Subject: Tracked reconnaissance robot for search teams

Hello,

We are a young company that supplies search and rescue teams. Three of them want to look into damaged buildings before they send people in, and they are waiting to use our first machines this year. We need a tracked reconnaissance robot, driven by radio, that carries a camera and sends its pictures back. We expect to sell ten a year. The teams will mend them on site with hand tools.

It must go up and down office stairs with a rise of 175 mm and a going of 250 mm, which is 35 degrees, and stay put there if the power fails. It must free itself when its belly hangs on rubble. We want at least 0.3 m/s, and an hour of mixed driving on a charge. It carries 10 kg of instruments, whose base has four M5 screws on a rectangle of 60 x 30 mm.

Two people carry it, so without instruments it should weigh no more than 28 kg. Its bay in the van is 750 mm long and 450 mm high, and it has to pass gaps of 400 mm. Expect 0 to 40 °C, dust, wet floors and light rain, but no wading. It needs an emergency stop to ISO 13850 that can be reached from every side. Our other equipment runs on 24 V, and this should too.

We supply the camera: a pan-tilt-zoom unit for 12 V, 0.95 kg, 132 mm across the foot and 144 mm high, with a 1/4-20 thread underneath.

This is a mid-priced product: cost counts, but a robot stuck in a ruin costs us a customer. A small machine shop will build it. It can pay for a simple mould or two but not for production dies, and it has two fitters.

Kind regards

The designer's answer:

**What stairs and rubble ask**

1. **Work to 42 kg.** My mass list gives about 32 kg for the bare robot. With the instruments that is 42 kg, or 412 N. On 35 degrees each track pulls 412 x sin 35 / 2 = 118 N. Stair edges lie √(175² + 250²) = 305 mm apart.

2. **A robot that changes its length.** To bear on two edges at all times, a fixed track needs a sole of 610 mm. With end wheels of 165 mm over the cleats it is 775 mm long, and the bay takes 750. So the hull is short, with 488 mm between axles, and carries tracked flippers that fold. Each arm is 155 mm long and adds 154 mm when its sole is flat. The sole is then 796 mm.

3. **Four flippers, not two.** With a front pair only, the lowest edge can lie 305 - 244 = 61 mm uphill of the robot's middle, and it rocks back at every step. With four, that edge is always at least 398 - 305 = 93 mm downhill. Four can also lift the belly clear of rubble.

**Tracks that can be made and mended by hand**

4. **Roller chain with bolted treads.** A moulded belt needs a large mould for each of two lengths, and one torn lug scraps it. Catalogue 05B-1 chain with tabs on every fourth link takes a tread every 32 mm. A main track has two chains of 168 links under 7075 slats, each with a 17.5 mm rubber cleat and a flat pad. A flipper track has two chains of 92 links under 5052 strips. The price is 704 small screws with lock nuts.

5. **The axles move to tension the tracks.** An idler has no room: guides fill the space between hull and chain, and treads cover the outside. So each axle, with its three motors, is one unit that slides 8 mm. Two units take up 32 mm of chain, exactly one tread, by which both worn tracks can then be shortened. Both tracks share the setting, so the main chains are bought as a matched set. The flippers' tip axles slide 8 mm outward in their arms.

**Six motors in a hull 98 mm high**

6. **The track motor lies inside an axle.** With brake and encoder it reaches 154.5 mm behind its mounting face. Two end to end need 309 mm, and the hull is 205 mm wide inside. So the left track's motor lies in the rear axle and the right one's in the front.
   - A 6061 tube round the motor carries both drums on acetal bushes. A bronze Oldham ring passes the torque on, so the gearbox carries no track pull.
   - A stair asks 118 N x 0.0586 m = 6.9 N m, and the motor gives 11.
   - A skid turn at friction 0.7 asks about 0.7 x 412 x 0.488 / 4 = 35 N m. Over cleats 176 mm apart that is 200 N a side, but a track grips with only 0.7 x 412 / 2 = 144 N, or 8.5 N m. That is within the rating, yet the tracks slip. Flippers tucked 45 degrees under the hull stand it on tip wheels 269 mm apart and 306 across, which asks only 127 N; how well the robot turns, and with its flippers in which pose, is to be tested.
   - The motor's peak of 22 N m puts 375 N in the chains; one alone breaks at 4.4 kN.
   - The brake holds 0.3 x 100 = 30 N m without power.

7. **Each flipper has its own worm gearmotor.** Linked pairs save two motors, but on uneven rubble one flipper would hang in the air.
   - With the arms at their longest, 163 mm, four flippers lifting the robot need 412 x 0.163 / 4 = 17 N m each on average. One alone, stretched out behind, lifts the rear about the front axle. The instruments move the centre of mass 37 mm back, so it needs 412 x 289 / 667 x 0.163 = 29 N m.
   - The motor gives 11 N m, so it can't drive the arm directly. A chain from 13 to 36 teeth gives 11 x 36/13 x 0.95 = 29 N m.
   - The worm holds the pose without power. A limiter set to 24 N m lets a blow slip the flipper at 66 N m, with 66 / 0.0459 = 1.4 kN in the arm chain.
   - That blow is 426 N at the tip. It stresses the 10 mm arm to about 23 MPa in its own plane, and 6061-T6 yields at 240; twist and sideways blows must still be worked out. Together with the chain's pull it loads the inner swing bearing with up to (1.4 x 20.5 + 0.426 x 35) / 12 = 3.6 kN, against about 6 kN static.

**What rides between and above the tracks**

8. **A spine in the gap.** The tracks leave 13 mm between them. A 10 mm plate stands in that gap, ties the two drive units together and carries the deck. The harness rises in a covered channel in its middle post.

9. **A long case on the deck.** Motors and batteries fill the hull, so the boards and the radio bridge go into a case of 530 x 170 x 62 mm, with a hinged lid. The camera stands in front and the M5 nuts for the instruments lie behind. A fan draws air in through a washable filter. The stop doesn't halt its blades, which turn 9 mm below its open top, so a wire guard with gaps of 5 mm covers them.

10. **Supply and stop.** Two 25.2 V packs lie behind hatches in the hull's sides, one for each axle's motors. Switch, stop button and watchdog are in series with the motor relays and track brakes. The button stands on a yellow pedestal, its head 305 mm above the floor.

11. **Cables.** No wire enters a flipper. The track motor's leads leave through a slot in its tube and a channel in the axle plate, with slack for the unit's travel.

**Making ten a year**

- Hull plates, sprockets, slats: laser-cut, then milled or drilled where they need it. A changed outline costs no tool.
- Tube, drums, hubs, shafts, housings: turned, so bearing seats share one axis.
- Arms, pods, bulkheads, pinion cases: milled from plate.
- Cleats: compression-moulded in two simple moulds and bonded to their metal. Pads are die-cut.
- Case walls: sawn from one 6063 profile. A stock one must be found, or the walls folded from sheet, as a die is ruled out.
- Cradles, lead covers, corner blocks, pedestal: printed in PA12.
- Bought: gearmotors, chains, bearings, packs, fan and its guard, radios, latches, signs.

**Assembly and service**

1. Build each drive unit on its axle plate: motors and leads, bulkheads, drums, sleeves, cheeks.
2. Slide both into the spine, lay and cover the harness, clamp on the hull sides.
3. Fit batteries, pods, skins and chain guides.
4. Fit the main chains with their treads, close the connecting links and tension the tracks.
5. Fit the flippers and their tracks, then deck, case, boards and lid.
6. Zero the flipper angles; test stop and brakes.

A torn tread comes off with four screws, once its track is opened so that a nut driver reaches the lock nuts. To tension the main tracks, ease a drive unit's eight clamp screws and turn its jack screw.

**Check against the brief**

- Stairs, bare: to be tested. The 93 mm margin allows a centre of mass 93 / 0.70 = 133 mm above the sole.
- Stairs with 10 kg: missed when climbing forwards. The instruments sit 156 mm behind the middle and move the centre of mass 37 mm back, so the robot rocks. It must climb in reverse, with the camera turned round; to be tested. It must also come down nose first, and a label beside the M5 nuts tells the crew both.
- Holding without power: brake torque met, 30 N m against 6.9; grip on the edges to be tested.
- Freeing itself: to be tested, torque as well as grip. One rear flipper lifting alone, stretched out behind, already takes the full rating of 29 N m. Other poses ask more: folded level under the hull, 412 x 281 / 325 x 0.163 = 58 N m, the whole short-term peak. So the crew must lift with both rear flippers, which halves that.
- Speed: met at 24 V, 0.37 m/s at 60 rpm. At the packs' lowest, 21 V, it is about 0.32, to be tested under load.
- One hour: to be tested. 292 Wh at half the track motors' rated current, 132 W, plus 39 W gives 1.7 h.
- Instruments: the screw pattern is met, but transmitter and fan leave only 48 mm between them for the base. The buyer must tell us whether that is enough; the stiffness of the 2 mm lid is to be tested.
- Mass: missed, about 32 kg against 28. Four separately driven flippers cost that. We must ask the buyer whether two people can carry 16 kg each, plus the lever named below. The model has no handles yet; they must be added.
- Bay: met, 672 mm long at full take-up and 406 mm high over the aerial.
- Gap: met, 356 mm wide.
- Dust and rain, 0 to 40 °C: to be tested. The hull drains but isn't watertight.
- Stop: reachable from every side on the bare robot; reach past tall instruments, and conformity, to be tested.
- 24 V and camera: met, with packs of 25.2 V nominal; a 29.4 V charger must come with the robot and isn't in the model.
- Price: not costed; quotes must settle it, and delivery this year, before release.
- Radio: bridge and video transmitter are aboard. The crew's control set isn't drawn yet; range and the 1.2 GHz permit are to be settled.
- Mending on site: tracks and flippers come off with hand tools. Bearings are pressed in, so the teams need spares with theirs fitted.

Weak spots: the chains run unguarded. Guards on them would trap rubble and jam the tracks, so a sign on each battery pod tells people to press the stop before they reach near them. The hazard stays open until a risk assessment shows whether that is enough. The worms have no hand release, so without power a caught hand stays caught. Freeing it is a need still missed. The robot must carry a lever that helpers can brace against the hull to slip the flipper's limiter; whether it gets a hold in every pose is to be tested. Its length, its hold on the arm and its place on the robot must be worked out first, and the model below doesn't have it. Two flippers folded level on one side would have tip axles 178 mm apart with wheels of 201, so the controller keeps those axles at least 202 mm apart. It reads only angles, so it reckons with both arms at their longest, 163 mm, and stows them at 29 degrees. Slack chains can use up the 1 mm that 202 leaves between the wheels, so a wider limit must be worked out.

No robot goes to a team until lever, handles, charger and control set are in, the open points are settled, the open tests are passed and the buyer has answered on the mass.

design.py (build123d, millimetres) builds the pieces and their assembly, and ends with product, the parts list, where each made piece names the folder of its shop programs. Its other words: bodies: what moves as one, the first standing still; joins: how the copies of a body hold; joints: a tree, each at 0 in the pose drawn; couples: gears, screws, belts and cables; cables: drawn only; order: each copy with the way it comes from, and how far; show: about six seconds of the product at work; carries: the load of its use; yearly: how many are made in a year; spec: the ratings, loads, sizes and flows of such a product; drives: what moves each axis; tools: tool points with their payload. Part 1 of 4:

FILE: design.py
import functools
import math
from collections import namedtuple

from build123d import *


# The front is toward -y. Pieces on an axle have z along it, and z is their distance from the robot's middle plane.

# Roller chain ISO 606 05B-1, with a pair of bent K1 tabs on every fourth link
PITCH, ROLLER, PIN_D, PIN_L = 8, 5, 2.3, 8.6
INNER_W, LINK_W, PLATE_T, PLATE_H = 3, 4.8, 0.75, 7.1
TAB_RISE, TAB_REACH, TAB_W, TAB_HOLE = 5, 10, 7.8, 7
JOINT_PIN, CLIP = 3.1, (13.6, 5.6, 0.5)  # connecting link: the most that ISO 606 lets its pins stand out beyond the others, and its spring clip
CLEAT_EVERY = 4
MAIN_LINKS, FLIPPER_LINKS = 168, 92
ARM_LINKS = 52
ROOT_TEETH, TIP_TEETH = 46, 60
ARM_TEETH, PINION_TEETH = 36, 13
SPROCKET_T, SEAT_R, TOOTH_H = 2.5, 2.6, 1.7
TOOTH_RELIEF, RELIEF_ANGLE = 0.7, 30  # both faces taper to the teeth's tips, which leads them into the chain


def pitch_radius(teeth):
    return PITCH / 2 / math.sin(math.pi / teeth)


def centres(teeth_1, teeth_2, links):
    """The distance at which a loop of so many links is taut on two sprockets."""
    c = links * PITCH / 2
    for _ in range(30):
        a = math.asin((pitch_radius(teeth_1) - pitch_radius(teeth_2)) / c)
        c = (links - (teeth_1 + teeth_2) / 2 - (teeth_1 - teeth_2) * a / math.pi) * PITCH / 2 / math.cos(a)
    return c


# Tracks
CLEAT_FOOT, CLEAT_TOP, CLEAT_H = 26, 11, 17.5
CLEAT_FLOOR, CLEAT_BORE_W, CLEAT_BORE_H, CLEAT_WELL = 3.5, 11, 10.5, 5
FLIPPER_CLEAT_L, MAIN_CLEAT_L = 50, 56
SLAT_T, SLAT_W, STRIP_W, SLAT_FROM = 1.5, 28, 26, 6.5
PAD_L, PAD_T, PAD_R = 42, 3, 1.5
TRACK_SCREW_HOLE = 2.9
MAIN_CHAINS = (26, 88)
SLAT_TO = MAIN_CHAINS[1] + MAIN_CLEAT_L / 2
FLIPPER_MID, FLIPPER_GAUGE = 153, 25
FLIPPER_CHAINS = (FLIPPER_MID - FLIPPER_GAUGE / 2, FLIPPER_MID + FLIPPER_GAUGE / 2)
ARM_CHAIN = 97.5

# Axes
WHEELBASE = centres(ROOT_TEETH, ROOT_TEETH, MAIN_LINKS)
ARM_L = centres(ROOT_TEETH, TIP_TEETH, FLIPPER_LINKS)
PINION_AT = WHEELBASE / 2 - centres(ARM_TEETH, PINION_TEETH, ARM_LINKS)
AXLE_Z = pitch_radius(ROOT_TEETH) + TAB_RISE + SLAT_T + CLEAT_H
FLAT = math.degrees(math.asin((pitch_radius(TIP_TEETH) - pitch_radius(ROOT_TEETH)) / ARM_L))  # the flipper's sole lies on the floor
RAISED = 44.5

# Screws: ISO 273 clearance holes, coarse pitches, head diameter and height
CLEAR = {2.5: 2.9, 3: 3.4, 4: 4.5, 5: 5.5, 6: 6.6}
COARSE = {2.5: 0.45, 3: 0.5, 4: 0.7, 5: 0.8, 6: 1, 8: 1.25}
CAP_HEAD = {3: (5.5, 3), 4: (7, 4), 5: (8.5, 5)}
BUTTON_HEAD = {2.5: (4.7, 1.4), 3: (5.7, 1.65), 4: (7.6, 2.2), 5: (9.5, 2.75), 6: (10.5, 3.3)}
SUNK_HEAD = {3: 6.72, 4: 8.96, 5: 11.2}
DOWEL_D, SMALL_DOWEL_D = 4, 3  # ISO 2338 m6, tight in a hole reamed H7
CLOCK_L = 8  # a small dowel clocks each track sprocket to its mate
CLINCH = {2.5: (4.2, 6.3, 1.5), 3: (4.2, 6.3, 1.5), 5: (6.4, 8.7, 2)}  # self-clinching nuts: hole, diameter, height
EDGE, SLIP = 0.4, 0.05  # lead-in chamfer; play of a spigot, taken off the shaft
Key = namedtuple("Key", "shaft width sunk hub length")  # DIN 6885 A; sunk and hub are the keyways' depths
ROOT_KEY, MOTOR_KEY = Key(12, 4, 2.5, 1.8, 25), Key(14, 5, 3, 2.3, 20)

# Hull
HULL_H, SKIN_L, SKIN_T = 98, 364, 2
SPINE_T, SIDE_IN, SIDE_T, END_R = 10, 102.5, 6, 44
SIDE_OUT = SIDE_IN + SIDE_T
FIN_FROM, FIN_TO, FIN_FOOT, FIN_SCREWS = 95, 153, 212, (108, 142)
POST_L, CHANNEL_W, CHANNEL_FLOOR, COVER_T = 100, 80, 1.5, 2  # the harness rises in a covered channel of the middle post
CABLE_LANES, COVER_SCREW_IN, COVER_PLAY = (5, 13, 20, 27.5, 35.5), (5, 7), 0.2
SPINE_WINDOW = (120, 76, 3)  # length, height, middle above the axles
SKIN_SIDE_SCREWS, FLOOR_SPINE_SCREWS, TOP_SPINE_SCREWS = (-150, -50, 50, 150), (-150, -82, 82, 150), (-82, 82)
DRAIN_D, HULL_DRAINS, DRAIN_FELT = 8, (57, 156), (16, 3)
GUIDE_L, GUIDE_W, GUIDE_H, GUIDE_T, GUIDE_RAMP, GUIDE_SINK = SKIN_L, 25, 6, 4, 4, 0.4
GUIDE_NEAR, GUIDE_SCREW_LINE = 8, 12  # from the chain's middle to the near edge, and to the screws on the other side
RIB_W, RIB_H, RIB_POINT = 2.4, 1, 6  # the rollers run on this rib
GUIDE_WALL, GUIDE_FLARE = 3.6, (14, 1.6)  # the wall's face from the chain's middle; length and width of its flare
GUIDE_SCREWS = (57, 160)
POD_L, POD_H, POD_T, POD_WALL, POD_UP, POD_R, POD_BEVEL = 254, 68, 10, 2, -8, 4, 2
POD_SCREWS, POD_POCKET = 104, (188, 60)
BATTERY, BATTERY_PLAY, CRADLE_WALL, CRADLE_EAR = (150, 50, 55), 1, 2.5, 88
FINGER_W, FINGER_REACH, FINGER_DEEP, CRADLE_SCREW_SPAN = 20, 18, 30, 34  # a notch at each end of the pack
FOAM_T, FOAM_SQUEEZE = 8, 2.6
BATTERY_TO = SIDE_OUT + POD_T - POD_WALL - FOAM_T + FOAM_SQUEEZE
BATTERY_FROM, BATTERY_LEAD = BATTERY_TO - BATTERY[2], 16

# Drive units: each axle with its three motors, bulkheads and cheeks is one rigid unit. Its tongues slide in forks of the spine and the hull sides to tension the main tracks
TAKE_UP, SLIDE_PLAY, FORK_GAP, FORK_R = 8, 0.1, 1, 3.5  # the two units together take up 32 mm of chain, which is one tread
UNIT_H = HULL_H - 2 * SLIDE_PLAY
SPINE_FORK, SIDE_FORK = (81, 60), (119, 44)  # root, height
PRONG_TO, UPPER_PRONG_TO, FIN_END = 162, 136, 196
JACK_Y, JACK_L, LUG_TOP = 55, 25, 61
CLAMP_SCREWS, CLAMP_Y, CLAMP_STRIP = (134, 147), 35, (25, 14, 2)
PLATE_WINDOWS = ((103, 0, 20, 32), (188, -16, 18, 40))  # middle, length, height
BULKHEAD_AT, BULKHEAD_T, BULKHEAD_SCREW, BULKHEAD_DOWEL, SIDE_DOWEL = 170, 8, 43, 26, 36
BULKHEAD_OUT, BULKHEAD_POCKET = BULKHEAD_AT + BULKHEAD_T / 2, (22, 64, 6)  # pocket: from, height, depth
FOOT_SCREWS, FOOT_SCREW_OFF = (18, -8), 1  # they hold a bulkhead to the axle plate, and miss those of the bulkhead opposite
PINION_CASE_IN, PINION_CASE_FLOOR, PINION_CASE_END = 86.5, 5, BULKHEAD_OUT + 1
PINION_CASE, CHAIN_WAY = ((150, UNIT_H / 2), (127, 42), (108, 26)), (22.5, 33)  # corners of its outline; radius round the pinion and half the mouth's height
PINION_SEAL, SEAL_LIP = (32, 42, 4), 36

# Track drive: the gearmotor lies in a tube, which is the axle of both drums
GEARHEAD_D, GEARHEAD_L, CAN_D, CAN_L, BRAKE, ENCODER, OUTLET = 56, 61.5, 45, 67, (39, 14), (28, 12), (14, 12)
MOTOR_FACE, MOTOR_BOSS, MOTOR_BOSS_H, MOTOR_PCD, MOTOR_SHAFT_L, MOTOR_KEY_AT = 65, 28, 2, 44, 24, 13.5
TUBE_D, TUBE_FROM, TUBE_TO, TUBE_FLANGE, TUBE_FLANGE_T, TUBE_PCD = 64, -40, 70, 86, 4, 75
TUBE_BORE = 59  # the plugs of the leads pass between this bore and the motor's can
LEAD_R, LEAD_ANGLE, LEAD_SLOT = CAN_D / 2 + 2.8, 150, (-16.5, 1.5, 20, 4.5)  # the leads along the can; the way the slot faces; from, to, width, corner
LEAD_W, LEAD_FLOOR, LEAD_UP, LEAD_END = 12, LEAD_SLOT[1], 37, 147  # the leads' channel in the axle plate: width, floor, height under the bulkhead, end
POWER_LEAD, BRAKE_LEAD, LEAD_SQUEEZE = (2.6, 2.6), (4.2, -3), 0.2  # diameter, and place across the channel
LEAD_COVER, LEAD_HOOD, LEAD_SCREWS = (30, 3, 48), (45, 24, -18), (50, 11)  # width, thickness, top edge; reach, width, end; along, across
LEAD_SADDLE, LEAD_CLAMP = (38.7, -14.6, 10.8), (55, 6)  # centre and radius; middle and length
DRUM_FLANGE, DRUM_FLANGE_T, DRUM_WAIST, DRUM_SPIGOT, DRUM_BORE, DRUM_PCD, DRUM_FLOOR = 92, 7, 73, 74, 68, 83, 84
BUSH_D, BUSH_FROM, BUSH_TO, BUSH_GRIP, BUSH_COLLAR = 70, 19, 38.5, 0.08, 73
BUSH_PLAY = 0.4  # as turned: the press fit, the tube's coat and the motor's heat close the bore
WIPER_AT, WIPER_S, WIPER_GROOVE = 20.2, 3, 69.2  # a square felt strip in the bush's collar wipes the tube
BARB_AT, BARB_H, BARB_L = 31, 0.4, 2.5
SHAFT_FROM, SHAFT_HUB, SHAFT_HUB_TO, SHAFT_FLANGE, SHAFT_PCD, SHAFT_NECK = 72, 36, 93, 56, 48, 19
SHAFT_RIM, SHAFT_RIM_TO, SHAFT_CUP, SHAFT_CUP_TO = 41, 79, 30, 90.5  # they hold the coupling, or at the idle end the motor's tail

# Couplings: a hub with two dogs is keyed to each gearmotor. It drives a wheel shaft through an Oldham ring, and a pinion shaft as a joint that can tilt
DOG_W, DOG_H, DOG_D, DOG_BORE, DOG_PLAY = 8, 6, 32, 26, 0.1
DRIVE_HUB_D, DRIVE_HUB_L, DRIVE_HUB_AT, HUB_SCREW_L = 24, 18, 6, 6
RING_D, RING_FLATS, RING_T, RING_WEB, RING_FLOAT, RING_R = 40, 36, 7, 1.5, 0.5, 1.5

# Flipper swing
SWING_BEARING, WHEEL_BEARING, TIP_BEARING, PINION_BEARING = (45, 58, 7), (15, 28, 7), (10, 19, 5), (10, 22, 6)  # ISO 15: 6809, 6902, 6800, 6900
BORE_GRIP, JOURNAL_PLAY, CLAMP_GAP = 0.01, 0.01, 0.4  # outer rings are pressed in (M7); inner rings slide on (g6), and are clamped endwise
SPACER_PLAY = 0.2
SWING_SEAT, WHEEL_SEAT, TIP_SEAT, PINION_SEAT = (size[1] - BORE_GRIP for size in (SWING_BEARING, WHEEL_BEARING, TIP_BEARING, PINION_BEARING))
SWING_JOURNAL, WHEEL_JOURNAL, TIP_JOURNAL, PINION_JOURNAL = (size[0] - JOURNAL_PLAY for size in (SWING_BEARING, WHEEL_BEARING, TIP_BEARING, PINION_BEARING))
HOUSING_D, HOUSING_FLANGE, HOUSING_FLANGE_T, HOUSING_PCD, HOUSING_TO, HOUSING_RIB = 66, 82, 4, 74, 121.5, 55
SLEEVE_SHOULDER, SLEEVE_RIB, SLEEVE_PCD, RETAINING_BORE = 48, 25, 36.5, 25
CIRCLIP_GROOVE, CIRCLIP_T, CIRCLIP_SLOT = 42.5, 1.75, 1.85  # DIN 471 45 x 1.75
SLEEVE_SCREWS, SLEEVE_DOWELS = (60, 120, 240, 300), (0, 180)
WORM_BOX, WORM_END, WORM_CAN, WORM_HOLES = (82, 58, 40), 26, (38, 76), (66, 44)
WORM_FACE, WORM_BOSS, WORM_PILOT, WORM_OUTLET = SPINE_T / 2 + WORM_BOX[2], (20, 2), (30, 4), 25
LIMITER_D, LIMITER_L, LIMITER_NUT = 32, 10, 5  # disc springs and ring nut of the gearbox's slip clutch
PINION_FROM, PINION_SLOT, PINION_DEPTH, PINION_FLOOR, PINION_SHANK = WORM_FACE + LIMITER_L + DRIVE_HUB_AT + 0.2, DOG_H, 28, 3, 16
PINION_TO, PINION_STEP, BEARING_LIP = SIDE_OUT - 1, 12.6, 19
SHOE_D, SHOE_T, SHOE_TRAVEL, SHOE_AT = 14, 9, 22, 55

# Flipper
ARM_IN, ARM_T, ARM_BOSS, ARM_W, ARM_NOSE, ARM_NOSE_R, ARM_NECK = 126, 10, 54, 30, 17, 10, 72
ARM_OUT, ARM_RECESS = ARM_IN + ARM_T, (89, 26, 12, 3)  # recess: middle, length, width, depth
ARM_EASE, ARM_TAKE_UP = 1, 8  # the tip axle's travel, in and out, from where a new track sets it
ARM_BORE_DEPTH = 4.5  # counterbores of the sleeve screws
HUB_D, HUB_FLANGE_T, HUB_WAIST, HUB_SPIGOT, HUB_PCD = 40, 5, 24, 23, 31
HUB_FROM, HUB_TO = FLIPPER_CHAINS[0] - SPROCKET_T / 2, FLIPPER_CHAINS[1] + SPROCKET_T / 2
SPOKES, SPOKE_W, RIM_W, WINDOW_R = 6, 8, 10, 3
SPOKE_T, SHROUD = 4, 4.5  # the spokes are thicker than the teeth, toward the wheel's middle; the step lies so far inside the pitch circle, clear of the chain (ISO 606)
SPOKE_BACK = SPROCKET_T / 2 - SPOKE_T
CLOCK_ANGLE = 170  # the dowel stands off the screws' symmetry, so a spoked sprocket only goes on with its flat face out
AXLE_FROM, AXLE_THREAD, AXLE_RELIEF, AXLE_COLLAR, AXLE_STEP = 119.7, 8, 6.3, 18, 12.6
NUT_RECESS, NUT_SEAT, TENSION_AT = 19, ARM_IN + 2, 132.3  # the axle's nut lies sunk, to pass the pod
END_SCREW_DEPTH = 13

# Case
CASE_L, CASE_W, CASE_HALF, CASE_Y, SEAM_Z = 530, 170, 31, 55, 207
RAIL_T, RAIL_R, RAIL_FLANGE, RAIL_LIP, RAIL_SLOT, RAIL_RIBS = 2, 9, 17, 1.4, 12, (12, 21)
PANEL_T, PANEL_PLAY = 2, 0.3
PANEL_OUT = CASE_HALF - RAIL_LIP - PANEL_PLAY
CORNER_R, TONGUE = 8, (14, 8, 20)  # tongue: length, thickness, height
CORNER_SCREW, FITTING_W, CORNER_HOLE, PLATE_UP, CORNER_PLATE = 24, 7, 3.2, 0.5, (29, 14, 0.8)  # leg, height, thickness
LATCH_AT, FITTING_HOLES = 202, 7.5
PILOT_HOLE = 2.3  # for tapping screws 2.9 in nylon
NOTCH_X, NOTCH, EDGING = 36, (20, 15), (1.2, 2.5, 1)  # edging: thickness on the edge, lap, thickness of its lips
WHIP_X, RAIL_PORT_W, SMA_HOLE = -41, 10.5, 6.5
NOSE_STRIP = (19, 15, 1)  # from how high on the wall, to how far over the top; thickness
SWITCH_X, SWITCH_HOLE, CHARGE_X, CHARGE_HOLE = 22, 6.2, -38, 12.2  # on the rear wall
DECK, DECK_SCREWS = (110, 330, 4), (45, 156)
DECK_Z = SEAM_Z - PANEL_OUT - DECK[2]
FLOOR_Z, LID_Z = SEAM_Z - PANEL_OUT + PANEL_T, SEAM_Z + PANEL_OUT
HARNESS_SLOT, VENTS = (12, 84), (8, 10, 22, -177, 13)  # vents: count, width, length, place, pitch
FILTER, FILTER_H, FILTER_WALL, FILTER_SCREW, FILTER_BOSS = (107, 28), 6, 1.5, 58, 8
DRIP, DRIP_DEEP, DRIP_RIM, DRIP_WALL, DRIP_POST = (132, 124), 10, 4.5, 1.5, 11  # a tray under the fan
DRIP_PIPE, DRIP_BORE, DRIP_GAP = (61.5, 54), 5, 2  # its pipe ends over a drain in the floor
PAYLOAD_FIXINGS, PAYLOAD_AT = (60, 30), (15, 156)  # four M5 nuts in the lid, clear of the stop button
BOARD, BOARD_HOLES, STANDOFF_H, STANDOFF_AF = (136, 90, 1.6), (126, 80), 8, 5.5
DRIVER_Y, CONTROL_Y = 110, 240
DRIVER_SOCKETS = {"track": (-11, -37), "brake": (15, -38), "left flipper": (41, -36), "right flipper": (-41, -36), "power": (-12, 37), "bus": (28, 38)}
CONTROL_SOCKETS = {"right battery": (-52, -37), "front power": (-24, -37), "left battery": (-8, -37), "rear power": (20, -37), "rear bus": (36, -39), "front bus": (51, -39),
                   "camera supply": (61, -24), "camera control": (60, -12), "bridge": (-58, 30), "stop": (-3, 28), "charge": (-50, 39), "fan": (-39, 39), "sender": (-28, 39),
                   "switch": (-17, 39)}
SOCKET_H, SWITCH_TABS = 7, 8
BRIDGE, BRIDGE_AT = (44, 70, 18), (-38, 0)

# On the lid
CAMERA_Y, CAMERA_D, CAMERA_BASE_H, CAMERA_TAIL = -112, 128, 41, 80
YOKE_D, YOKE_FLOOR, YOKE_WINDOW, TILT_Z, HEAD_R, HEAD_W, LENS_AT, LENS_D = 124, 19, 68, 117, 27, 98, 52, 34
HEAD_SEAM = (32.6, 1.2, 1.5)  # a groove where each side cap meets the lens body: from, width, depth
PAN, TILT = 4, 14
LAMP_AT, LAMP_Z, LAMP_D, INDEX_AT, INDEX_MARK = -93, 25, 2.5, -78, (1.2, 5)
FAN_Y, FAN_S, FAN_T, FAN_P, FAN_FLANGE, FAN_BORE, FAN_HUB = 240, 120, 38, 105, 5, 115, 72
GUARD_WIRE, GUARD_EYE, GUARD_RINGS = 1.6, 9, (7, 6.5, 55)  # rings: count, pitch, radius of the outermost
HULL_SIGN, LID_LABEL, LID_LABEL_AT, SIGN_T = (100, 40), (20, 40), (-56, 156), 0.2  # the hull's signs lie where no flipper's nut passes
SENDER, SENDER_AT, SENDER_JACK = (70, 50, 36), (-25, 107), (-9, 10)
ROD_AT, STUB_X, STUB_OUT, STUB_H = (-53, 2.5), 38, 13, 68
PEDESTAL_AT, PEDESTAL_D, PEDESTAL_H, PEDESTAL_WALL, PEDESTAL_TOP = (-29, 58), 45, 42, 2, 3  # it carries the stop button behind the camera
PEDESTAL_PCD, PEDESTAL_BOSS, STOP_HOLE = 38, (6.5, 12), 16.4
LEAD_GROMMET, STOP_GROMMET = (8, 12, 16), (19, 25, 31)  # bore, hole, flange

CENTRED_UP = (Align.CENTER, Align.CENTER, Align.MIN)
CENTRED_DOWN = (Align.CENTER, Align.CENTER, Align.MAX)


def polar(r, angle):
    return r * math.cos(math.radians(angle)), r * math.sin(math.radians(angle))


def circle_of(d, count, first=0):
    return [polar(d / 2, first + 360 * k / count) for k in range(count)]


def corners_of(w, h, x=0, y=0):
    return [(x + i * w / 2, y + j * h / 2) for i in (-1, 1) for j in (-1, 1)]


def both(values):
    return sorted(s * v for v in values for s in (-1, 1))


def mirrored(upper):
    """The corners of an outline that is symmetric about x, from those of its upper half."""
    return [*upper, *[(x, -y) for x, y in upper[::-1]]]


def facing(at, way):
    """A place at a point, with z along the way given."""
    return Plane(at, z_dir=way).location


def lathe_section(outside, inside=None):
    """The half section (r, z) of a turned piece. Each side is z, d, z, d, ..., z; outside edges get their lead-in."""
    stairs = lambda s: [(s[k] / 2, s[k + j]) for k in range(1, len(s), 2) for j in (-1, 1)]
    points = stairs(outside) + stairs(inside or (outside[0], 0, outside[-1]))[::-1]
    section = []
    for a, b, c in zip(points[-1:] + points, points, points[1:] + points[:1]):
        la, lc = math.dist(a, b), math.dist(b, c)
        if b[0] and min(la, lc) > 2.4 * EDGE and (b[0] - a[0]) * (c[1] - b[1]) > (b[1] - a[1]) * (c[0] - b[0]):
            section += [tuple(v + (w - v) * EDGE / l for v, w in zip(b, p)) for p, l in ((a, la), (c, lc))]
        else:
            section.append(b)
    return section


def drilled(body, holes):
    """A hole is a dictionary: at, along, d, depth, and thread (its depth) or sink. Threads stand at their major diameter."""
    with BuildPart() as piece:
        add(body)
        for hole in holes:
            with Locations(facing(hole["at"], -Vector(hole["along"]))):
                if "sink" in hole:
                    CounterSinkHole(hole["d"] / 2, hole["sink"] / 2, hole["depth"], 90)
                else:
                    Hole(hole["d"] / 2, hole.get("thread", hole["depth"]))
                if "thread" in hole:
                    Hole((hole["d"] - COARSE[hole["d"]]) / 2, hole["depth"])
    return piece.part


def turned(section, holes=()):
    with BuildPart() as body:
        with BuildSketch(Plane.XZ):
            Polygon(*section, align=None)
        revolve(axis=Axis.Z)
    return drilled(body.part, holes)


def plate(blank, low, high, holes=()):
    with BuildPart() as body:
        with BuildSketch(Plane.XY.offset(low)):
            add(blank)
        extrude(amount=high - low)
    return drilled(body.part, holes)


def plain(points, along, d, depth, **more):
    return [dict(at=tuple(p), along=along, d=d, depth=depth, **more) for p in points]


def tapped(points, along, d, depth, through=False):
    return plain(points, along, d, depth, tap=True) if through else plain(points, along, d, depth + 3 * COARSE[d], tap=True, thread=depth)


def on(z, points):
    return [(x, y, z) for x, y in points]


UP, DOWN = (0, 0, 1), (0, 0, -1)


# ---------------------------------------------------------------- tracks


def chain_pins(teeth_1, teeth_2, links, start):
    """The pins of a loop, clockwise; sprocket 1 is at the origin, sprocket 2 on +x. start: the first link's middle, in pitches from the top of sprocket 1."""
    r1, r2, c = pitch_radius(teeth_1), pitch_radius(teeth_2), centres(teeth_1, teeth_2, links)
    a = math.degrees(math.asin((r1 - r2) / c))
    run, wrap = c * math.cos(math.radians(a)) / PITCH, teeth_2 * (0.5 - a / 180)
    pins = []
    for s in ((start - 0.5 + k) % links for k in range(links)):
        if s < run:
            pins.append(Vector(polar(r1, 90 - a)) + Vector(polar(s * PITCH, -a)))
        elif s < run + wrap:
            pins.append(Vector(c, 0) + Vector(polar(r2, 90 - a - (s - run) * 360 / teeth_2)))
        elif s < 2 * run + wrap:
            pins.append(Vector(c, 0) + Vector(polar(r2, a - 90)) - Vector(polar((s - run - wrap) * PITCH, a)))
        else:
            pins.append(Vector(polar(r1, a - 90 - (s - 2 * run - wrap) * 360 / teeth_1)))
    return pins


def chain_links(*loop):
    """Each link's place: x along the chain, y out of the loop."""
    pins = chain_pins(*loop)
    return [Location((p + q) / 2, (0, 0, math.degrees(math.atan2(q.Y - p.Y, q.X - p.X)))) for p, q in zip(pins, pins[1:] + pins[:1])]


@functools.cache
def chain_link(kind):
    width = LINK_W if kind == "inner" else LINK_W + 0.1 + 2 * PLATE_T
    ends = [(-PITCH / 2, 0), (PITCH / 2, 0)]
    with BuildPart() as link:
        with BuildSketch():
            SlotCenterToCenter(PITCH, PLATE_H)
        extrude(amount=width / 2, both=True)
        if kind == "tab":
            with Locations((0, TAB_RISE / 2)):
                Box(TAB_W, TAB_RISE, width)
            with Locations((0, TAB_RISE - PLATE_T / 2)):
                Box(TAB_W, PLATE_T, 2 * TAB_REACH)
            with Locations(*[facing((0, TAB_RISE, z), (0, 1, 0)) for z in (-TAB_HOLE, TAB_HOLE)]):
                Hole(TRACK_SCREW_HOLE / 2, PLATE_T)
        Box(3 * PITCH, 3 * PITCH, INNER_W if kind == "inner" else LINK_W + 0.1, mode=Mode.SUBTRACT)
        with Locations(*ends):
            if kind == "inner":
                Cylinder(ROLLER / 2, INNER_W)
                Cylinder(PIN_D / 2 + 0.05, LINK_W, mode=Mode.SUBTRACT)
            else:
                Cylinder(PIN_D / 2, PIN_L)
        if kind == "connecting":
            with Locations(*ends):
                Cylinder(PIN_D / 2, PIN_L / 2 + JOINT_PIN, align=CENTRED_UP)
            with BuildSketch(Plane.XY.offset(width / 2)):
                SlotOverall(*CLIP[:2])
            extrude(amount=CLIP[2])
    return link.part.solid()


def make_chain(loop, tabs=True, clip=1):
    """A track chain has plain holes in its tabs, and a connecting link whose clip faces +z (clip = 1) or -z. An arm chain is riveted endless."""
    kinds = ["tab" if tabs else "outer", "inner", "outer", "inner"] * (loop[2] // CLEAT_EVERY)
    places = chain_links(*loop)
    if tabs:
        joint = CLEAT_EVERY * (loop[2] // 6) + 2
        kinds[joint], places[joint] = "connecting", places[joint] * Rot(0, 90 - 90 * clip, 0)
    return Part(Compound([chain_link(kind).moved(at) for kind, at in zip(kinds, places)]).wrapped)


def tab_holes(chains):
    return [(c + s * TAB_HOLE, 0) for c in chains for s in (-1, 1)]


FLIPPER_TABS = tab_holes((-FLIPPER_GAUGE / 2, FLIPPER_GAUGE / 2))
PAD_MID = SLAT_FROM + PAD_L / 2
PAD_TABS = tab_holes([MAIN_CHAINS[0] - PAD_MID])


def cleat_bore():
    """The arched hollow along a cleat."""
    with BuildSketch(Plane.YZ) as bore:
        with BuildLine():
            w, spring = CLEAT_BORE_W / 2, CLEAT_FLOOR + CLEAT_BORE_H - CLEAT_BORE_W / 2
            Polyline((-w, spring), (-w, CLEAT_FLOOR), (w, CLEAT_FLOOR), (w, spring))
            ThreePointArc((w, spring), (0, CLEAT_FLOOR + CLEAT_BORE_H), (-w, spring))
        make_face()
        fillet(bore.vertices().group_by(Axis.Y)[0], 2)
    return bore.sketch


def cleat_body(length):
    with BuildPart() as body:
        with BuildSketch(Plane.YZ) as section:
            Polygon((-CLEAT_FOOT / 2, 0), (CLEAT_FOOT / 2, 0), (CLEAT_TOP / 2, CLEAT_H), (-CLEAT_TOP / 2, CLEAT_H), align=None)
            fillet(section.vertices().group_by(Axis.Y)[-1], 1)
        extrude(amount=length / 2, both=True)
    return body.part


def cleat(length, screws):
    """It is vulcanised onto its primed strip or slat; the wells let the screws' heads bear on the metal."""
    body, bore = cleat_body(length), cleat_bore()
    with BuildPart() as block:
        add(body)
        extrude(bore, amount=length / 2, both=True, mode=Mode.SUBTRACT)
        with Locations(*on(CLEAT_H, screws)):
            Hole(CLEAT_WELL / 2)
    return block.part


def make_flipper_cleat():
    return cleat(FLIPPER_CLEAT_L, FLIPPER_TABS)


def make_main_cleat():
    return cleat(MAIN_CLEAT_L, tab_holes([0]))


def make_backing_strip():
    with BuildPart() as strip:
        with BuildSketch():
            RectangleRounded(FLIPPER_CLEAT_L, STRIP_W, 1.5)
            with Locations(*FLIPPER_TABS):
                Circle(TRACK_SCREW_HOLE / 2, mode=Mode.SUBTRACT)
        extrude(amount=SLAT_T)
    return strip.part


def make_slat():
    with BuildPart() as slat:
        with BuildSketch():
            with Locations(((SLAT_FROM + SLAT_TO) / 2, 0)):
                RectangleRounded(SLAT_TO - SLAT_FROM, SLAT_W, 1.5)
            with Locations(*tab_holes(MAIN_CHAINS)):
                Circle(TRACK_SCREW_HOLE / 2, mode=Mode.SUBTRACT)
        extrude(amount=SLAT_T)
    return slat.part


def make_pad():
    with BuildPart() as pad:
        with BuildSketch():
            RectangleRounded(PAD_L, SLAT_W, PAD_R)
            with Locations(*PAD_TABS):
                Circle(CLEAT_WELL / 2, mode=Mode.SUBTRACT)
        extrude(amount=PAD_T)
    return pad.part


# ---------------------------------------------------------------- sprockets


def flank(teeth):
    """Foot and tip of the flank beside the roller's seat on +x: ISO 606 teeth for 05B chain."""
    r, seat = pitch_radius(teeth), 68 - 90 / teeth
    foot, way = Vector(r, 0) + Vector(polar(SEAT_R, 180 - seat)), Vector(polar(1, 90 - seat))
    return foot, foot + way * (math.sqrt(foot.dot(way) ** 2 + (r + TOOTH_H) ** 2 - foot.length**2) - foot.dot(way))


def toothed(teeth):
    r, (foot, tip) = pitch_radius(teeth), flank(teeth)
    flip = lambda p: Vector(p.X, -p.Y)
    edges = []
    for k in range(teeth):
        a, b, c, d, e, f = (p.rotate(Axis.Z, 360 * k / teeth) for p in (flip(tip), flip(foot), Vector(r - SEAT_R, 0), foot, tip, flip(tip).rotate(Axis.Z, 360 / teeth)))
        edges += [Edge.make_line(a, b), Edge.make_three_point_arc(b, c, d), Edge.make_line(d, e), Edge.make_line(e, f)]
    return Face(Wire(edges))


def windows(inner, outer, count, spoke, first=0):
    with BuildSketch() as cut:
        Circle(outer)
        Circle(inner, mode=Mode.SUBTRACT)
        with PolarLocations(outer / 2, count, first):
            Rectangle(outer + 2, spoke, mode=Mode.SUBTRACT)
        fillet(cut.vertices(), WINDOW_R)
    return cut.sketch


def sprocket(teeth, bore, holes, cut=None, stepped=False):
    outline, tip = toothed(teeth), pitch_radius(teeth) + TOOTH_H
    taper = TOOTH_RELIEF / math.tan(math.radians(RELIEF_ANGLE))
    with BuildPart() as plate:
        with BuildSketch() as blank:
            add(outline)
            Circle(bore / 2, mode=Mode.SUBTRACT)
            for x, y, d in holes:
                with Locations((x, y)):
                    Circle(d / 2, mode=Mode.SUBTRACT)
            if cut:
                add(cut, mode=Mode.SUBTRACT)
        extrude(amount=SPROCKET_T / 2, both=True)
        with BuildSketch(Plane.XZ):
            Polygon((tip - 2 * taper, SPROCKET_T / 2 + TOOTH_RELIEF), (tip + taper / 2, SPROCKET_T / 2 - 1.5 * TOOTH_RELIEF), (tip + taper / 2, SPROCKET_T), align=None)
            mirror(about=Plane.XZ)
        revolve(axis=Axis.Z, mode=Mode.SUBTRACT)
        if stepped:
            with BuildSketch():
                add(blank.sketch)
                Circle(pitch_radius(teeth) - SHROUD, mode=Mode.INTERSECT)
            extrude(amount=SPOKE_BACK)
    return plate.part


HUB_SCREWS, DRUM_SCREWS = circle_of(HUB_PCD, 3), circle_of(DRUM_PCD, 6, 30)
HUB_CLOCK = polar(HUB_PCD / 2, CLOCK_ANGLE)
DRUM_CLOCK = (-DRUM_PCD / 2, 0)  # in line with a tooth gap, so a drum's sprocket fits either way up
SLEEVE_SCREW_AT, SLEEVE_DOWEL_AT = ([polar(SLEEVE_PCD / 2, a) for a in angles] for angles in (SLEEVE_SCREWS, SLEEVE_DOWELS))


def clock_holes(at, inner, outer, depth):
    """The inner sprocket of a pair is the outer one turned over about x."""
    return plain([(at[0], -at[1], inner)], UP, SMALL_DOWEL_D, depth, ream=True) + plain([(*at, outer)], DOWN, SMALL_DOWEL_D, depth, ream=True)


def spoked_sprocket(teeth):
    holes = [(*p, CLEAR[4]) for p in HUB_SCREWS] + [(*HUB_CLOCK, SMALL_DOWEL_D)]
    return sprocket(teeth, HUB_SPIGOT, holes, windows(HUB_D / 2, pitch_radius(teeth) - RIM_W, SPOKES, SPOKE_W), stepped=True)


def make_root_sprocket():
    return spoked_sprocket(ROOT_TEETH)


def make_tip_sprocket():
    return spoked_sprocket(TIP_TEETH)


def make_drum_sprocket():
    return sprocket(ROOT_TEETH, DRUM_SPIGOT, [(*p, CLEAR[4]) for p in DRUM_SCREWS] + [(*DRUM_CLOCK, SMALL_DOWEL_D)] + [(*p, 11) for p in circle_of(DRUM_FLANGE + 1, 12, 15)])


def make_arm_sprocket():
    holes = [(*p, CLEAR[4]) for p in SLEEVE_SCREW_AT] + [(*p, DOWEL_D) for p in SLEEVE_DOWEL_AT]
    return sprocket(ARM_TEETH, RETAINING_BORE, holes, windows(SLEEVE_SHOULDER / 2 + 1, pitch_radius(ARM_TEETH) - RIM_W, SPOKES, 12))


# ---------------------------------------------------------------- track drive

DRUM_FROM, DRUM_TO = MAIN_CHAINS[0] - SPROCKET_T / 2, MAIN_CHAINS[1] + SPROCKET_T / 2
SLEEVE_FROM = ARM_CHAIN + SPROCKET_T / 2
TUBE_SCREWS, MOTOR_SCREWS, SHAFT_SCREWS, HOUSING_SCREWS = circle_of(TUBE_PCD, 6, 30), circle_of(MOTOR_PCD, 4, 45), circle_of(SHAFT_PCD, 4, 45), circle_of(HOUSING_PCD, 6, 30)
ROOT_KEY_AT = FLIPPER_MID - 12

TUBE_SECTION = lathe_section(
    (TUBE_FROM, TUBE_D - SLIP, SPINE_T / 2, TUBE_FLANGE, SPINE_T / 2 + TUBE_FLANGE_T, TUBE_D - SLIP, TUBE_TO),
    (TUBE_FROM, TUBE_BORE, MOTOR_FACE - GEARHEAD_L, GEARHEAD_D + 0.2, MOTOR_FACE, MOTOR_BOSS + 0.1, TUBE_TO))
TUBE_HOLES = plain(on(SPINE_T / 2 + TUBE_FLANGE_T, TUBE_SCREWS), DOWN, CLEAR[4], TUBE_FLANGE_T) + plain(on(TUBE_TO, MOTOR_SCREWS), DOWN, CLEAR[5], TUBE_TO - MOTOR_FACE, sink=SUNK_HEAD[5])


def lead_slot():
    """The motor's leads come out here, with their plugs on."""
    with BuildSketch(Plane((0, 0, (LEAD_SLOT[0] + LEAD_SLOT[1]) / 2), UP, (1, 0, 0))) as slot:
        RectangleRounded(LEAD_SLOT[1] - LEAD_SLOT[0], *LEAD_SLOT[2:])
    return slot.sketch


def make_motor_tube():
    body, slot = turned(TUBE_SECTION, TUBE_HOLES), lead_slot()
    with BuildPart() as tube:
        add(body)
        extrude(slot, amount=TUBE_D, mode=Mode.SUBTRACT)
    return tube.part


DRUM_SECTION = lathe_section(
    (DRUM_FROM, DRUM_SPIGOT - SLIP, DRUM_FROM + SPROCKET_T, DRUM_FLANGE, DRUM_FROM + SPROCKET_T + DRUM_FLANGE_T, DRUM_WAIST,
     DRUM_TO - SPROCKET_T - DRUM_FLANGE_T, DRUM_FLANGE, DRUM_TO - SPROCKET_T, DRUM_SPIGOT - SLIP, DRUM_TO),
    (DRUM_FROM, BUSH_D, BARB_AT - 0.1, BUSH_D + 2 * BARB_H + 0.2, BARB_AT + BARB_L + 0.4, BUSH_D, BUSH_TO + 0.5, DRUM_BORE, DRUM_FLOOR, SHAFT_HUB, DRUM_TO))
DRUM_HOLES = (tapped(on(DRUM_FROM + SPROCKET_T, DRUM_SCREWS), UP, 4, DRUM_FLANGE_T, True) + tapped(on(DRUM_TO - SPROCKET_T, DRUM_SCREWS), DOWN, 4, DRUM_FLANGE_T, True)
              + plain(on(DRUM_TO, SHAFT_SCREWS), DOWN, CLEAR[4], DRUM_TO - DRUM_FLOOR, sink=SUNK_HEAD[4])
              + clock_holes(DRUM_CLOCK, DRUM_FROM + SPROCKET_T, DRUM_TO - SPROCKET_T, DRUM_FLANGE_T))


def make_drum():
    return turned(DRUM_SECTION, DRUM_HOLES)


def bush_section():
    """Pressed into the drum up to its collar, where its barb snaps into a groove."""
    r, bore = (BUSH_D + BUSH_GRIP) / 2, TUBE_D + BUSH_PLAY
    sleeve = lathe_section((BUSH_FROM, BUSH_COLLAR, DRUM_FROM, 2 * r, BUSH_TO), (BUSH_FROM, bore, BUSH_TO))
    k = sleeve.index((r, DRUM_FROM)) + 1
    barb = [(r, BARB_AT), (r + BARB_H, BARB_AT), (r + BARB_H, BARB_AT + 0.5), (r, BARB_AT + BARB_L)]
    groove = [(bore / 2, WIPER_AT + WIPER_S), (WIPER_GROOVE / 2, WIPER_AT + WIPER_S), (WIPER_GROOVE / 2, WIPER_AT), (bore / 2, WIPER_AT)]
    return sleeve[:k] + barb + sleeve[k:-2] + groove + sleeve[-2:]


BUSH_SECTION = bush_section()


def make_drum_bush():
    return turned(BUSH_SECTION)


def key_plane(key, z):
    return Plane((key.shaft / 2 - key.sunk, 0, z), UP, (1, 0, 0))


def key_seat(key, middle):
    with BuildPart() as seat:
        with BuildSketch(key_plane(key, middle)):
            SlotOverall(key.length, key.width)
        extrude(amount=key.width)
    return seat.part


SHAFT_TO = HUB_TO - CLAMP_GAP
SHAFT_SECTION = lathe_section(
    (SHAFT_FROM, SHAFT_FLANGE, DRUM_FLOOR, SHAFT_HUB - SLIP, SHAFT_HUB_TO, SHAFT_NECK, SLEEVE_FROM, WHEEL_JOURNAL, ARM_IN - CLAMP_GAP, ROOT_KEY.shaft - 0.02, SHAFT_TO),
    (SHAFT_FROM, SHAFT_RIM, SHAFT_RIM_TO, SHAFT_CUP, SHAFT_CUP_TO, 0, SHAFT_TO))
SHAFT_HOLES = tapped(on(DRUM_FLOOR, SHAFT_SCREWS), DOWN, 4, DRUM_FLOOR - SHAFT_FROM, True) + tapped([(0, 0, SHAFT_TO)], DOWN, 5, 10)


def make_wheel_shaft():
    body, seat = turned(SHAFT_SECTION, SHAFT_HOLES), key_seat(ROOT_KEY, ROOT_KEY_AT)
    with BuildPart() as shaft:
        add(body)
        add(seat, mode=Mode.SUBTRACT)
        with Locations((0, 0, SHAFT_RIM_TO)):
            Box(DOG_W, SHAFT_FLANGE, SHAFT_RIM_TO - SHAFT_FROM, align=CENTRED_DOWN, mode=Mode.SUBTRACT)
    return shaft.part


DRIVE_HUB_SECTION = lathe_section((0, DOG_D, DOG_H, DRIVE_HUB_D - DOG_PLAY, DRIVE_HUB_L), (0, MOTOR_KEY.shaft, DRIVE_HUB_L))
DRIVE_HUB_HOLES = tapped([(DOG_D / 2, 0, DOG_H / 2)], (-1, 0, 0), 3, (DOG_D - MOTOR_KEY.shaft) / 2, True)  # its set screw bears on the key


def dog_outline():
    with BuildSketch() as outline:
        Circle((DRIVE_HUB_D - DOG_PLAY) / 2)
        Rectangle(DOG_D + 2, DOG_W - DOG_PLAY)
        fillet(outline.vertices().filter_by(lambda v: abs(v.X) < DOG_D / 2 and abs(v.Y) > 1), RING_R)
    return outline.sketch


def make_drive_hub():
    body, dogs = turned(DRIVE_HUB_SECTION, DRIVE_HUB_HOLES), dog_outline()
    with BuildPart() as hub:
        add(body)
        with BuildSketch():
            Circle(DOG_D)
            add(dogs, mode=Mode.SUBTRACT)
        extrude(amount=DOG_H, mode=Mode.SUBTRACT)
        Box(MOTOR_KEY.shaft / 2 + MOTOR_KEY.hub, MOTOR_KEY.width, DRIVE_HUB_L, align=(Align.MIN, Align.CENTER, Align.MIN), mode=Mode.SUBTRACT)
    return hub.part


RING_AT = MOTOR_FACE + DRIVE_HUB_AT + DOG_H + 0.2 + RING_WEB - RING_T


def make_coupling_ring():
    """Greased; it slides on the hub's dogs along x, and in the wheel shaft's slot along y."""
    with BuildPart() as disc:
        with BuildSketch() as outline:
            Circle(RING_D / 2)
            Rectangle(RING_D, RING_FLATS, mode=Mode.INTERSECT)
            Rectangle(DOG_W - DOG_PLAY, SHAFT_FLANGE - 2 * RING_FLOAT)
            fillet(outline.vertices().filter_by(lambda v: abs(v.X) < DOG_W / 2), RING_R)
            Circle(DOG_BORE / 2, mode=Mode.SUBTRACT)
        extrude(amount=RING_T)
        with BuildSketch():
            RectangleRounded(DOG_D + 4 * RING_FLOAT, DOG_W, RING_R)
        extrude(amount=RING_T - RING_WEB, mode=Mode.SUBTRACT)
    return disc.part


def spacer_section(size, outside, length):
    """A tube between two inner rings, which lets the end screw clamp them without loading the balls."""
    return lathe_section((0, outside, length), (0, size[0] + SPACER_PLAY, length))


WHEEL_SPACER_SECTION = spacer_section(WHEEL_BEARING, SHAFT_NECK, ARM_IN - SLEEVE_FROM - 2 * WHEEL_BEARING[2])
TIP_SPACER_SECTION = spacer_section(TIP_BEARING, AXLE_STEP, HUB_TO - HUB_FROM - 2 * TIP_BEARING[2])


def make_wheel_spacer():
    return turned(WHEEL_SPACER_SECTION)


def make_tip_spacer():
    return turned(TIP_SPACER_SECTION)


# ---------------------------------------------------------------- flipper swing

HOUSING_SECTION = lathe_section(
    (SIDE_IN, HOUSING_D - SLIP, SIDE_OUT, HOUSING_FLANGE, SIDE_OUT + HOUSING_FLANGE_T, HOUSING_D, HOUSING_TO),
    (SIDE_IN, SWING_SEAT, SIDE_IN + SWING_BEARING[2], HOUSING_RIB, HOUSING_TO - SWING_BEARING[2], SWING_SEAT, HOUSING_TO))
HOUSING_HOLES = plain(on(SIDE_OUT, HOUSING_SCREWS), UP, CLEAR[4], HOUSING_FLANGE_T)


def make_bearing_housing():
    return turned(HOUSING_SECTION, HOUSING_HOLES)


SLEEVE_SECTION = lathe_section(
    (SLEEVE_FROM, SLEEVE_SHOULDER, SIDE_IN, SWING_JOURNAL, HOUSING_TO, CIRCLIP_GROOVE, HOUSING_TO + CIRCLIP_SLOT, SWING_JOURNAL, ARM_IN),
    (SLEEVE_FROM, WHEEL_SEAT, SLEEVE_FROM + WHEEL_BEARING[2], SLEEVE_RIB, ARM_IN - WHEEL_BEARING[2], WHEEL_SEAT, ARM_IN))
SLEEVE_HOLES = (tapped(on(SLEEVE_FROM, SLEEVE_SCREW_AT), UP, 4, 9) + tapped(on(ARM_IN, SLEEVE_SCREW_AT), DOWN, 4, 9)
                + plain(on(ARM_IN, SLEEVE_DOWEL_AT), DOWN, DOWEL_D, ARM_IN - SLEEVE_FROM, ream=True))


def make_arm_sleeve():
    return turned(SLEEVE_SECTION, SLEEVE_HOLES)


PINION_BEARING_AT, PINION_END = PINION_TO - PINION_BEARING[2], PINION_TO - CLAMP_GAP
PINION_SECTION = lathe_section(
    (PINION_FROM, DOG_D, PINION_FROM + PINION_DEPTH + PINION_FLOOR, PINION_SHANK, ARM_CHAIN - SPROCKET_T / 2, 2 * (pitch_radius(PINION_TEETH) + TOOTH_H) + SLIP,
     SLEEVE_FROM, PINION_STEP, PINION_BEARING_AT, PINION_JOURNAL, PINION_END),
    (PINION_FROM, DOG_BORE, PINION_FROM + PINION_SLOT, DRIVE_HUB_D, PINION_FROM + PINION_DEPTH, 0, PINION_END))
PINION_HOLES = tapped([(0, 0, PINION_END)], DOWN, 4, 9)


def make_pinion_shaft():
    """Its greased cup rides on the drive hub, with the dogs in its slot; the pinion case's seal runs on the cup."""
    body, teeth = turned(PINION_SECTION, PINION_HOLES), toothed(PINION_TEETH)
    with BuildPart() as shaft:
        add(body)
        with Locations((0, 0, PINION_FROM)):
            Box(DOG_D, DOG_W, PINION_SLOT, align=CENTRED_UP, mode=Mode.SUBTRACT)
        with BuildSketch(Plane.XY.offset(ARM_CHAIN - SPROCKET_T / 2)):
            Circle(DOG_D)
            add(teeth, mode=Mode.SUBTRACT)
        extrude(amount=SPROCKET_T, mode=Mode.SUBTRACT)
    return shaft.part


SHOE_SECTION = lathe_section((0, SHOE_D, SHOE_T))
SHOE_HOLES = tapped([(0, 0, SHOE_T)], DOWN, 6, SHOE_T, True)


def make_tension_shoe():
    """Its screw slides it down a slot onto the middle of the arm chain's run, which takes up 9 mm, and clamps it to the cheek from outside."""
    return turned(SHOE_SECTION, SHOE_HOLES)


# ---------------------------------------------------------------- flipper

ARM_HOLES = plain([(ARM_L + ARM_NOSE, 0, TENSION_AT)], (-1, 0, 0), CLEAR[4], ARM_NOSE)


def nut_recess():
    """The seat of the tip axle's nut follows the slot, and runs out at the arm's nose."""
    with BuildSketch(Plane.XY.offset(ARM_IN)) as recess:
        with Locations((ARM_L + (ARM_NOSE - ARM_EASE) / 2, 0)):
            SlotCenterToCenter(ARM_EASE + ARM_NOSE, NUT_RECESS)
    return recess.sketch

def make_arm():
    lean = math.degrees(math.asin((ARM_BOSS - ARM_W) / 2 / ARM_NECK))
    x, y = polar(ARM_BOSS / 2, 90 - lean)
    recess = nut_recess()
    with BuildPart() as arm:
        with BuildSketch(Plane.XY.offset(ARM_IN)) as outline:
            with BuildLine():
                ThreePointArc((x, y), (-ARM_BOSS / 2, 0), (x, -y))
                neck = x + (y - ARM_W / 2) / math.tan(math.radians(lean))
                Polyline((x, -y), (neck, -ARM_W / 2), (ARM_L + ARM_NOSE, -ARM_W / 2), (ARM_L + ARM_NOSE, ARM_W / 2), (neck, ARM_W / 2), (x, y))
            make_face()
            fillet(outline.vertices().group_by(Axis.X)[-1], ARM_NOSE_R)
            Circle(RETAINING_BORE / 2, mode=Mode.SUBTRACT)
            with Locations((ARM_L + (ARM_TAKE_UP - ARM_EASE) / 2, 0)):
                SlotCenterToCenter(ARM_EASE + ARM_TAKE_UP, TIP_BEARING[0], mode=Mode.SUBTRACT)  # the tip axle slides here to tension the track
        extrude(amount=ARM_T)
        with Locations(*on(ARM_OUT, SLEEVE_SCREW_AT)):
            CounterBoreHole(CLEAR[4] / 2, 4, ARM_BORE_DEPTH)
        with Locations(*on(ARM_OUT, SLEEVE_DOWEL_AT)):
            Hole(DOWEL_D / 2)
        with BuildSketch(Plane.XY.offset(ARM_IN)):
            with Locations((ARM_RECESS[0], 0)):
                SlotOverall(*ARM_RECESS[1:3])
        extrude(amount=ARM_RECESS[3], mode=Mode.SUBTRACT)
        extrude(recess, amount=NUT_SEAT - ARM_IN, mode=Mode.SUBTRACT)
        with Locations(facing(ARM_HOLES[0]["at"], (1, 0, 0))):
            Hole(CLEAR[4] / 2, ARM_NOSE)
    return arm.part


HUB_OUTSIDE = (HUB_FROM, HUB_SPIGOT - SLIP, HUB_FROM + SPOKE_T, HUB_D, HUB_FROM + SPOKE_T + HUB_FLANGE_T, HUB_WAIST,
               HUB_TO - SPOKE_T - HUB_FLANGE_T, HUB_D, HUB_TO - SPOKE_T, HUB_SPIGOT - SLIP, HUB_TO)
HUB_HOLES = (tapped(on(HUB_FROM + SPOKE_T, HUB_SCREWS), UP, 4, HUB_FLANGE_T, True) + tapped(on(HUB_TO - SPOKE_T, HUB_SCREWS), DOWN, 4, HUB_FLANGE_T, True)
             + clock_holes(HUB_CLOCK, HUB_FROM + SPOKE_T, HUB_TO - SPOKE_T, HUB_FLANGE_T))
ROOT_HUB_SECTION = lathe_section((ARM_IN, SHAFT_NECK, *HUB_OUTSIDE), (ARM_IN, ROOT_KEY.shaft, HUB_TO))
TIP_HUB_SECTION = lathe_section(HUB_OUTSIDE, (HUB_FROM, TIP_SEAT, HUB_FROM + TIP_BEARING[2], 16.5, HUB_TO - TIP_BEARING[2], TIP_SEAT, HUB_TO))


def make_root_hub():
    body = turned(ROOT_HUB_SECTION, HUB_HOLES)
    with BuildPart() as hub:
        add(body)
        with Locations((0, 0, ARM_IN)):
            Box(ROOT_KEY.shaft / 2 + ROOT_KEY.hub, ROOT_KEY.width, HUB_TO - ARM_IN, align=(Align.MIN, Align.CENTER, Align.MIN), mode=Mode.SUBTRACT)
    return hub.part


def make_tip_hub():
    return turned(TIP_HUB_SECTION, HUB_HOLES)


AXLE_THREAD_TO = NUT_SEAT - 0.5
AXLE_SECTION = lathe_section((AXLE_FROM, AXLE_THREAD, AXLE_THREAD_TO, AXLE_RELIEF, NUT_SEAT + 1.2, TIP_BEARING[0] - 0.1, ARM_OUT, AXLE_COLLAR,
                              HUB_FROM - 1, AXLE_STEP, HUB_FROM, TIP_JOURNAL, SHAFT_TO))
AXLE_HOLES = tapped([(0, 0, SHAFT_TO)], DOWN, 6, END_SCREW_DEPTH) + tapped([(TIP_BEARING[0] / 2, 0, TENSION_AT)], (-1, 0, 0), 4, TIP_BEARING[0], True)


def make_tip_axle():
    return turned(AXLE_SECTION, AXLE_HOLES)


# ---------------------------------------------------------------- hull: x along it, y up from the axles

FIN_TOP = DECK_Z - AXLE_Z
CHANNEL_FROM = SPINE_WINDOW[2] + SPINE_WINDOW[1] / 2
CHANNEL_L, CHANNEL_MID = FIN_TOP - CHANNEL_FROM, (FIN_TOP + CHANNEL_FROM) / 2
COVER_SCREWS = corners_of(POST_L - 2 * COVER_SCREW_IN[0], CHANNEL_L - 2 * COVER_SCREW_IN[1], 0, CHANNEL_MID)
FORK_OUT = HULL_H / 2 + 20  # the forks' outlines close here, outside the plates


def forks(corners, stock):
    """What is cut from the two ends of a plate to take the drive units, less the stock that is left for the mill."""
    with BuildSketch() as cut:
        Polygon(*corners, align=None)
        fillet(cut.vertices(), FORK_R)
        if stock:
            offset(amount=-stock)
        mirror(about=Plane.YZ)
    return cut.sketch


def spine_forks(stock=0):
    """Each fin reaches over its axle plate, and the jack screw bears on its end."""
    root, half, far = SPINE_FORK[0], SPINE_FORK[1] / 2, FIN_FOOT + 20
    return forks([(root, -half), (PRONG_TO, -half), (PRONG_TO, -FORK_OUT), (far, -FORK_OUT), (far, FORK_OUT), (FIN_END, FORK_OUT), (FIN_END, HULL_H / 2),
                  (UPPER_PRONG_TO, HULL_H / 2), (UPPER_PRONG_TO, half), (root, half)], stock)


def spine_blank(stock=0):
    cut = spine_forks(stock)
    with BuildSketch() as blank:
        Rectangle(2 * FIN_FOOT, HULL_H)
        with Locations((0, FIN_TOP / 2)):
            Rectangle(POST_L, FIN_TOP)
        Polygon((FIN_FROM, 0), (FIN_FOOT, 0), (FIN_FOOT, HULL_H / 2), (FIN_TO, FIN_TOP), (FIN_FROM, FIN_TOP), align=None)
        Polygon((-FIN_FROM, FIN_TOP), (-FIN_TO, FIN_TOP), (-FIN_FOOT, HULL_H / 2), (-FIN_FOOT, 0), (-FIN_FROM, 0), align=None)
        with Locations((0, SPINE_WINDOW[2])):
            RectangleRounded(*SPINE_WINDOW[:2], 8, mode=Mode.SUBTRACT)
        add(cut, mode=Mode.SUBTRACT)
    return blank.sketch


SPINE_HOLES = (tapped(on(SPINE_T / 2 - COVER_T, COVER_SCREWS), DOWN, 3, SPINE_T - COVER_T, True)
               + tapped([(x, FIN_TOP, 0) for x in both(FIN_SCREWS)], (0, -1, 0), 5, 13)
               + tapped([(x, HULL_H / 2, 0) for x in TOP_SPINE_SCREWS], (0, -1, 0), 3, 8) + tapped([(x, -HULL_H / 2, 0) for x in FLOOR_SPINE_SCREWS], (0, 1, 0), 3, 8))


def make_spine():
    body = plate(spine_blank(), -SPINE_T / 2, SPINE_T / 2, SPINE_HOLES)
    with BuildPart() as spine:
        add(body)
        with Locations((0, CHANNEL_MID, SPINE_T / 2)):
            Box(POST_L, CHANNEL_L, COVER_T, align=CENTRED_DOWN, mode=Mode.SUBTRACT)
            Box(CHANNEL_W, CHANNEL_L, SPINE_T - CHANNEL_FLOOR, align=CENTRED_DOWN, mode=Mode.SUBTRACT)
    return spine.part


COVER_HOLES = plain(on(COVER_T, COVER_SCREWS), DOWN, CLEAR[3], COVER_T, sink=SUNK_HEAD[3])


def cover_blank():
    with BuildSketch() as blank:
        with Locations((0, CHANNEL_MID)):
            RectangleRounded(POST_L - 2 * COVER_PLAY, CHANNEL_L - 2 * COVER_PLAY, 1)
    return blank.sketch


def make_channel_cover():
    return plate(cover_blank(), 0, COVER_T, COVER_HOLES)


CRADLE_SCREWS, POD_SCREW_AT = corners_of(2 * CRADLE_EAR, CRADLE_SCREW_SPAN, 0, POD_UP), [(s * POD_SCREWS, POD_UP) for s in (-1, 1)]
HATCH, FINGER_L = (BATTERY[0] + 2 * BATTERY_PLAY, BATTERY[1] + 2 * BATTERY_PLAY), BATTERY[0] + 2 * FINGER_REACH
CLAMP_MID, CLAMP_SPAN = sum(CLAMP_SCREWS) / 2, CLAMP_SCREWS[1] - CLAMP_SCREWS[0]


def side_forks(stock=0):
    root, half = SIDE_FORK[0], SIDE_FORK[1] / 2
    return forks(mirrored([(PRONG_TO + 20, FORK_OUT), (PRONG_TO, FORK_OUT), (PRONG_TO, half), (root, half)]), stock)


def side_blank(stock=0):
    cut = side_forks(stock)
    with BuildSketch() as blank:
        Rectangle(2 * (PRONG_TO + FORK_R), HULL_H)
        add(cut, mode=Mode.SUBTRACT)
        with Locations((0, POD_UP)):
            RectangleRounded(*HATCH, 3, mode=Mode.SUBTRACT)  # battery hatch under the pod
            SlotOverall(FINGER_L, FINGER_W, mode=Mode.SUBTRACT)
    return blank.sketch


def clamp_slots():
    """Their ends stop a drive unit's travel."""
    with BuildSketch() as slots:
        with Locations(*corners_of(2 * CLAMP_MID + TAKE_UP, 2 * CLAMP_Y)):
            SlotCenterToCenter(CLAMP_SPAN + TAKE_UP, CLEAR[5])
    return slots.sketch


SIDE_HOLES = (tapped(on(SIDE_OUT, CRADLE_SCREWS + POD_SCREW_AT), DOWN, 4, SIDE_T, True)
              + [h for s in (-1, 1) for h in tapped([(x, s * HULL_H / 2, SIDE_IN + SIDE_T / 2) for x in SKIN_SIDE_SCREWS], (0, -s, 0), 3, 7)])


def make_hull_side():
    body, slots = plate(side_blank(), SIDE_IN, SIDE_OUT, SIDE_HOLES), clamp_slots()
    with BuildPart() as side:
        add(body)
        extrude(slots, amount=SIDE_OUT, mode=Mode.SUBTRACT)
    return side.part


def make_clamp_strip():
    with BuildPart() as strip:
        with BuildSketch():
            RectangleRounded(*CLAMP_STRIP[:2], 2)
            with GridLocations(CLAMP_SPAN, 0, 2, 1):
                Circle(CLEAR[5] / 2, mode=Mode.SUBTRACT)
        extrude(amount=CLAMP_STRIP[2])
    return strip.part


GUIDE_LINES = (MAIN_CHAINS[0] + GUIDE_SCREW_LINE, MAIN_CHAINS[1] - GUIDE_SCREW_LINE)
SKIN_EDGE_SCREWS = [(x, y) for x in both([SIDE_IN + SIDE_T / 2]) for y in SKIN_SIDE_SCREWS]
GUIDE_SCREW_AT, DRAINS = [(x, y) for x in both(GUIDE_LINES) for y in both(GUIDE_SCREWS)], corners_of(2 * HULL_DRAINS[0], 2 * HULL_DRAINS[1])
SKIN_HOLES = plain(on(SKIN_T, GUIDE_SCREW_AT), DOWN, CLINCH[3][0], SKIN_T)
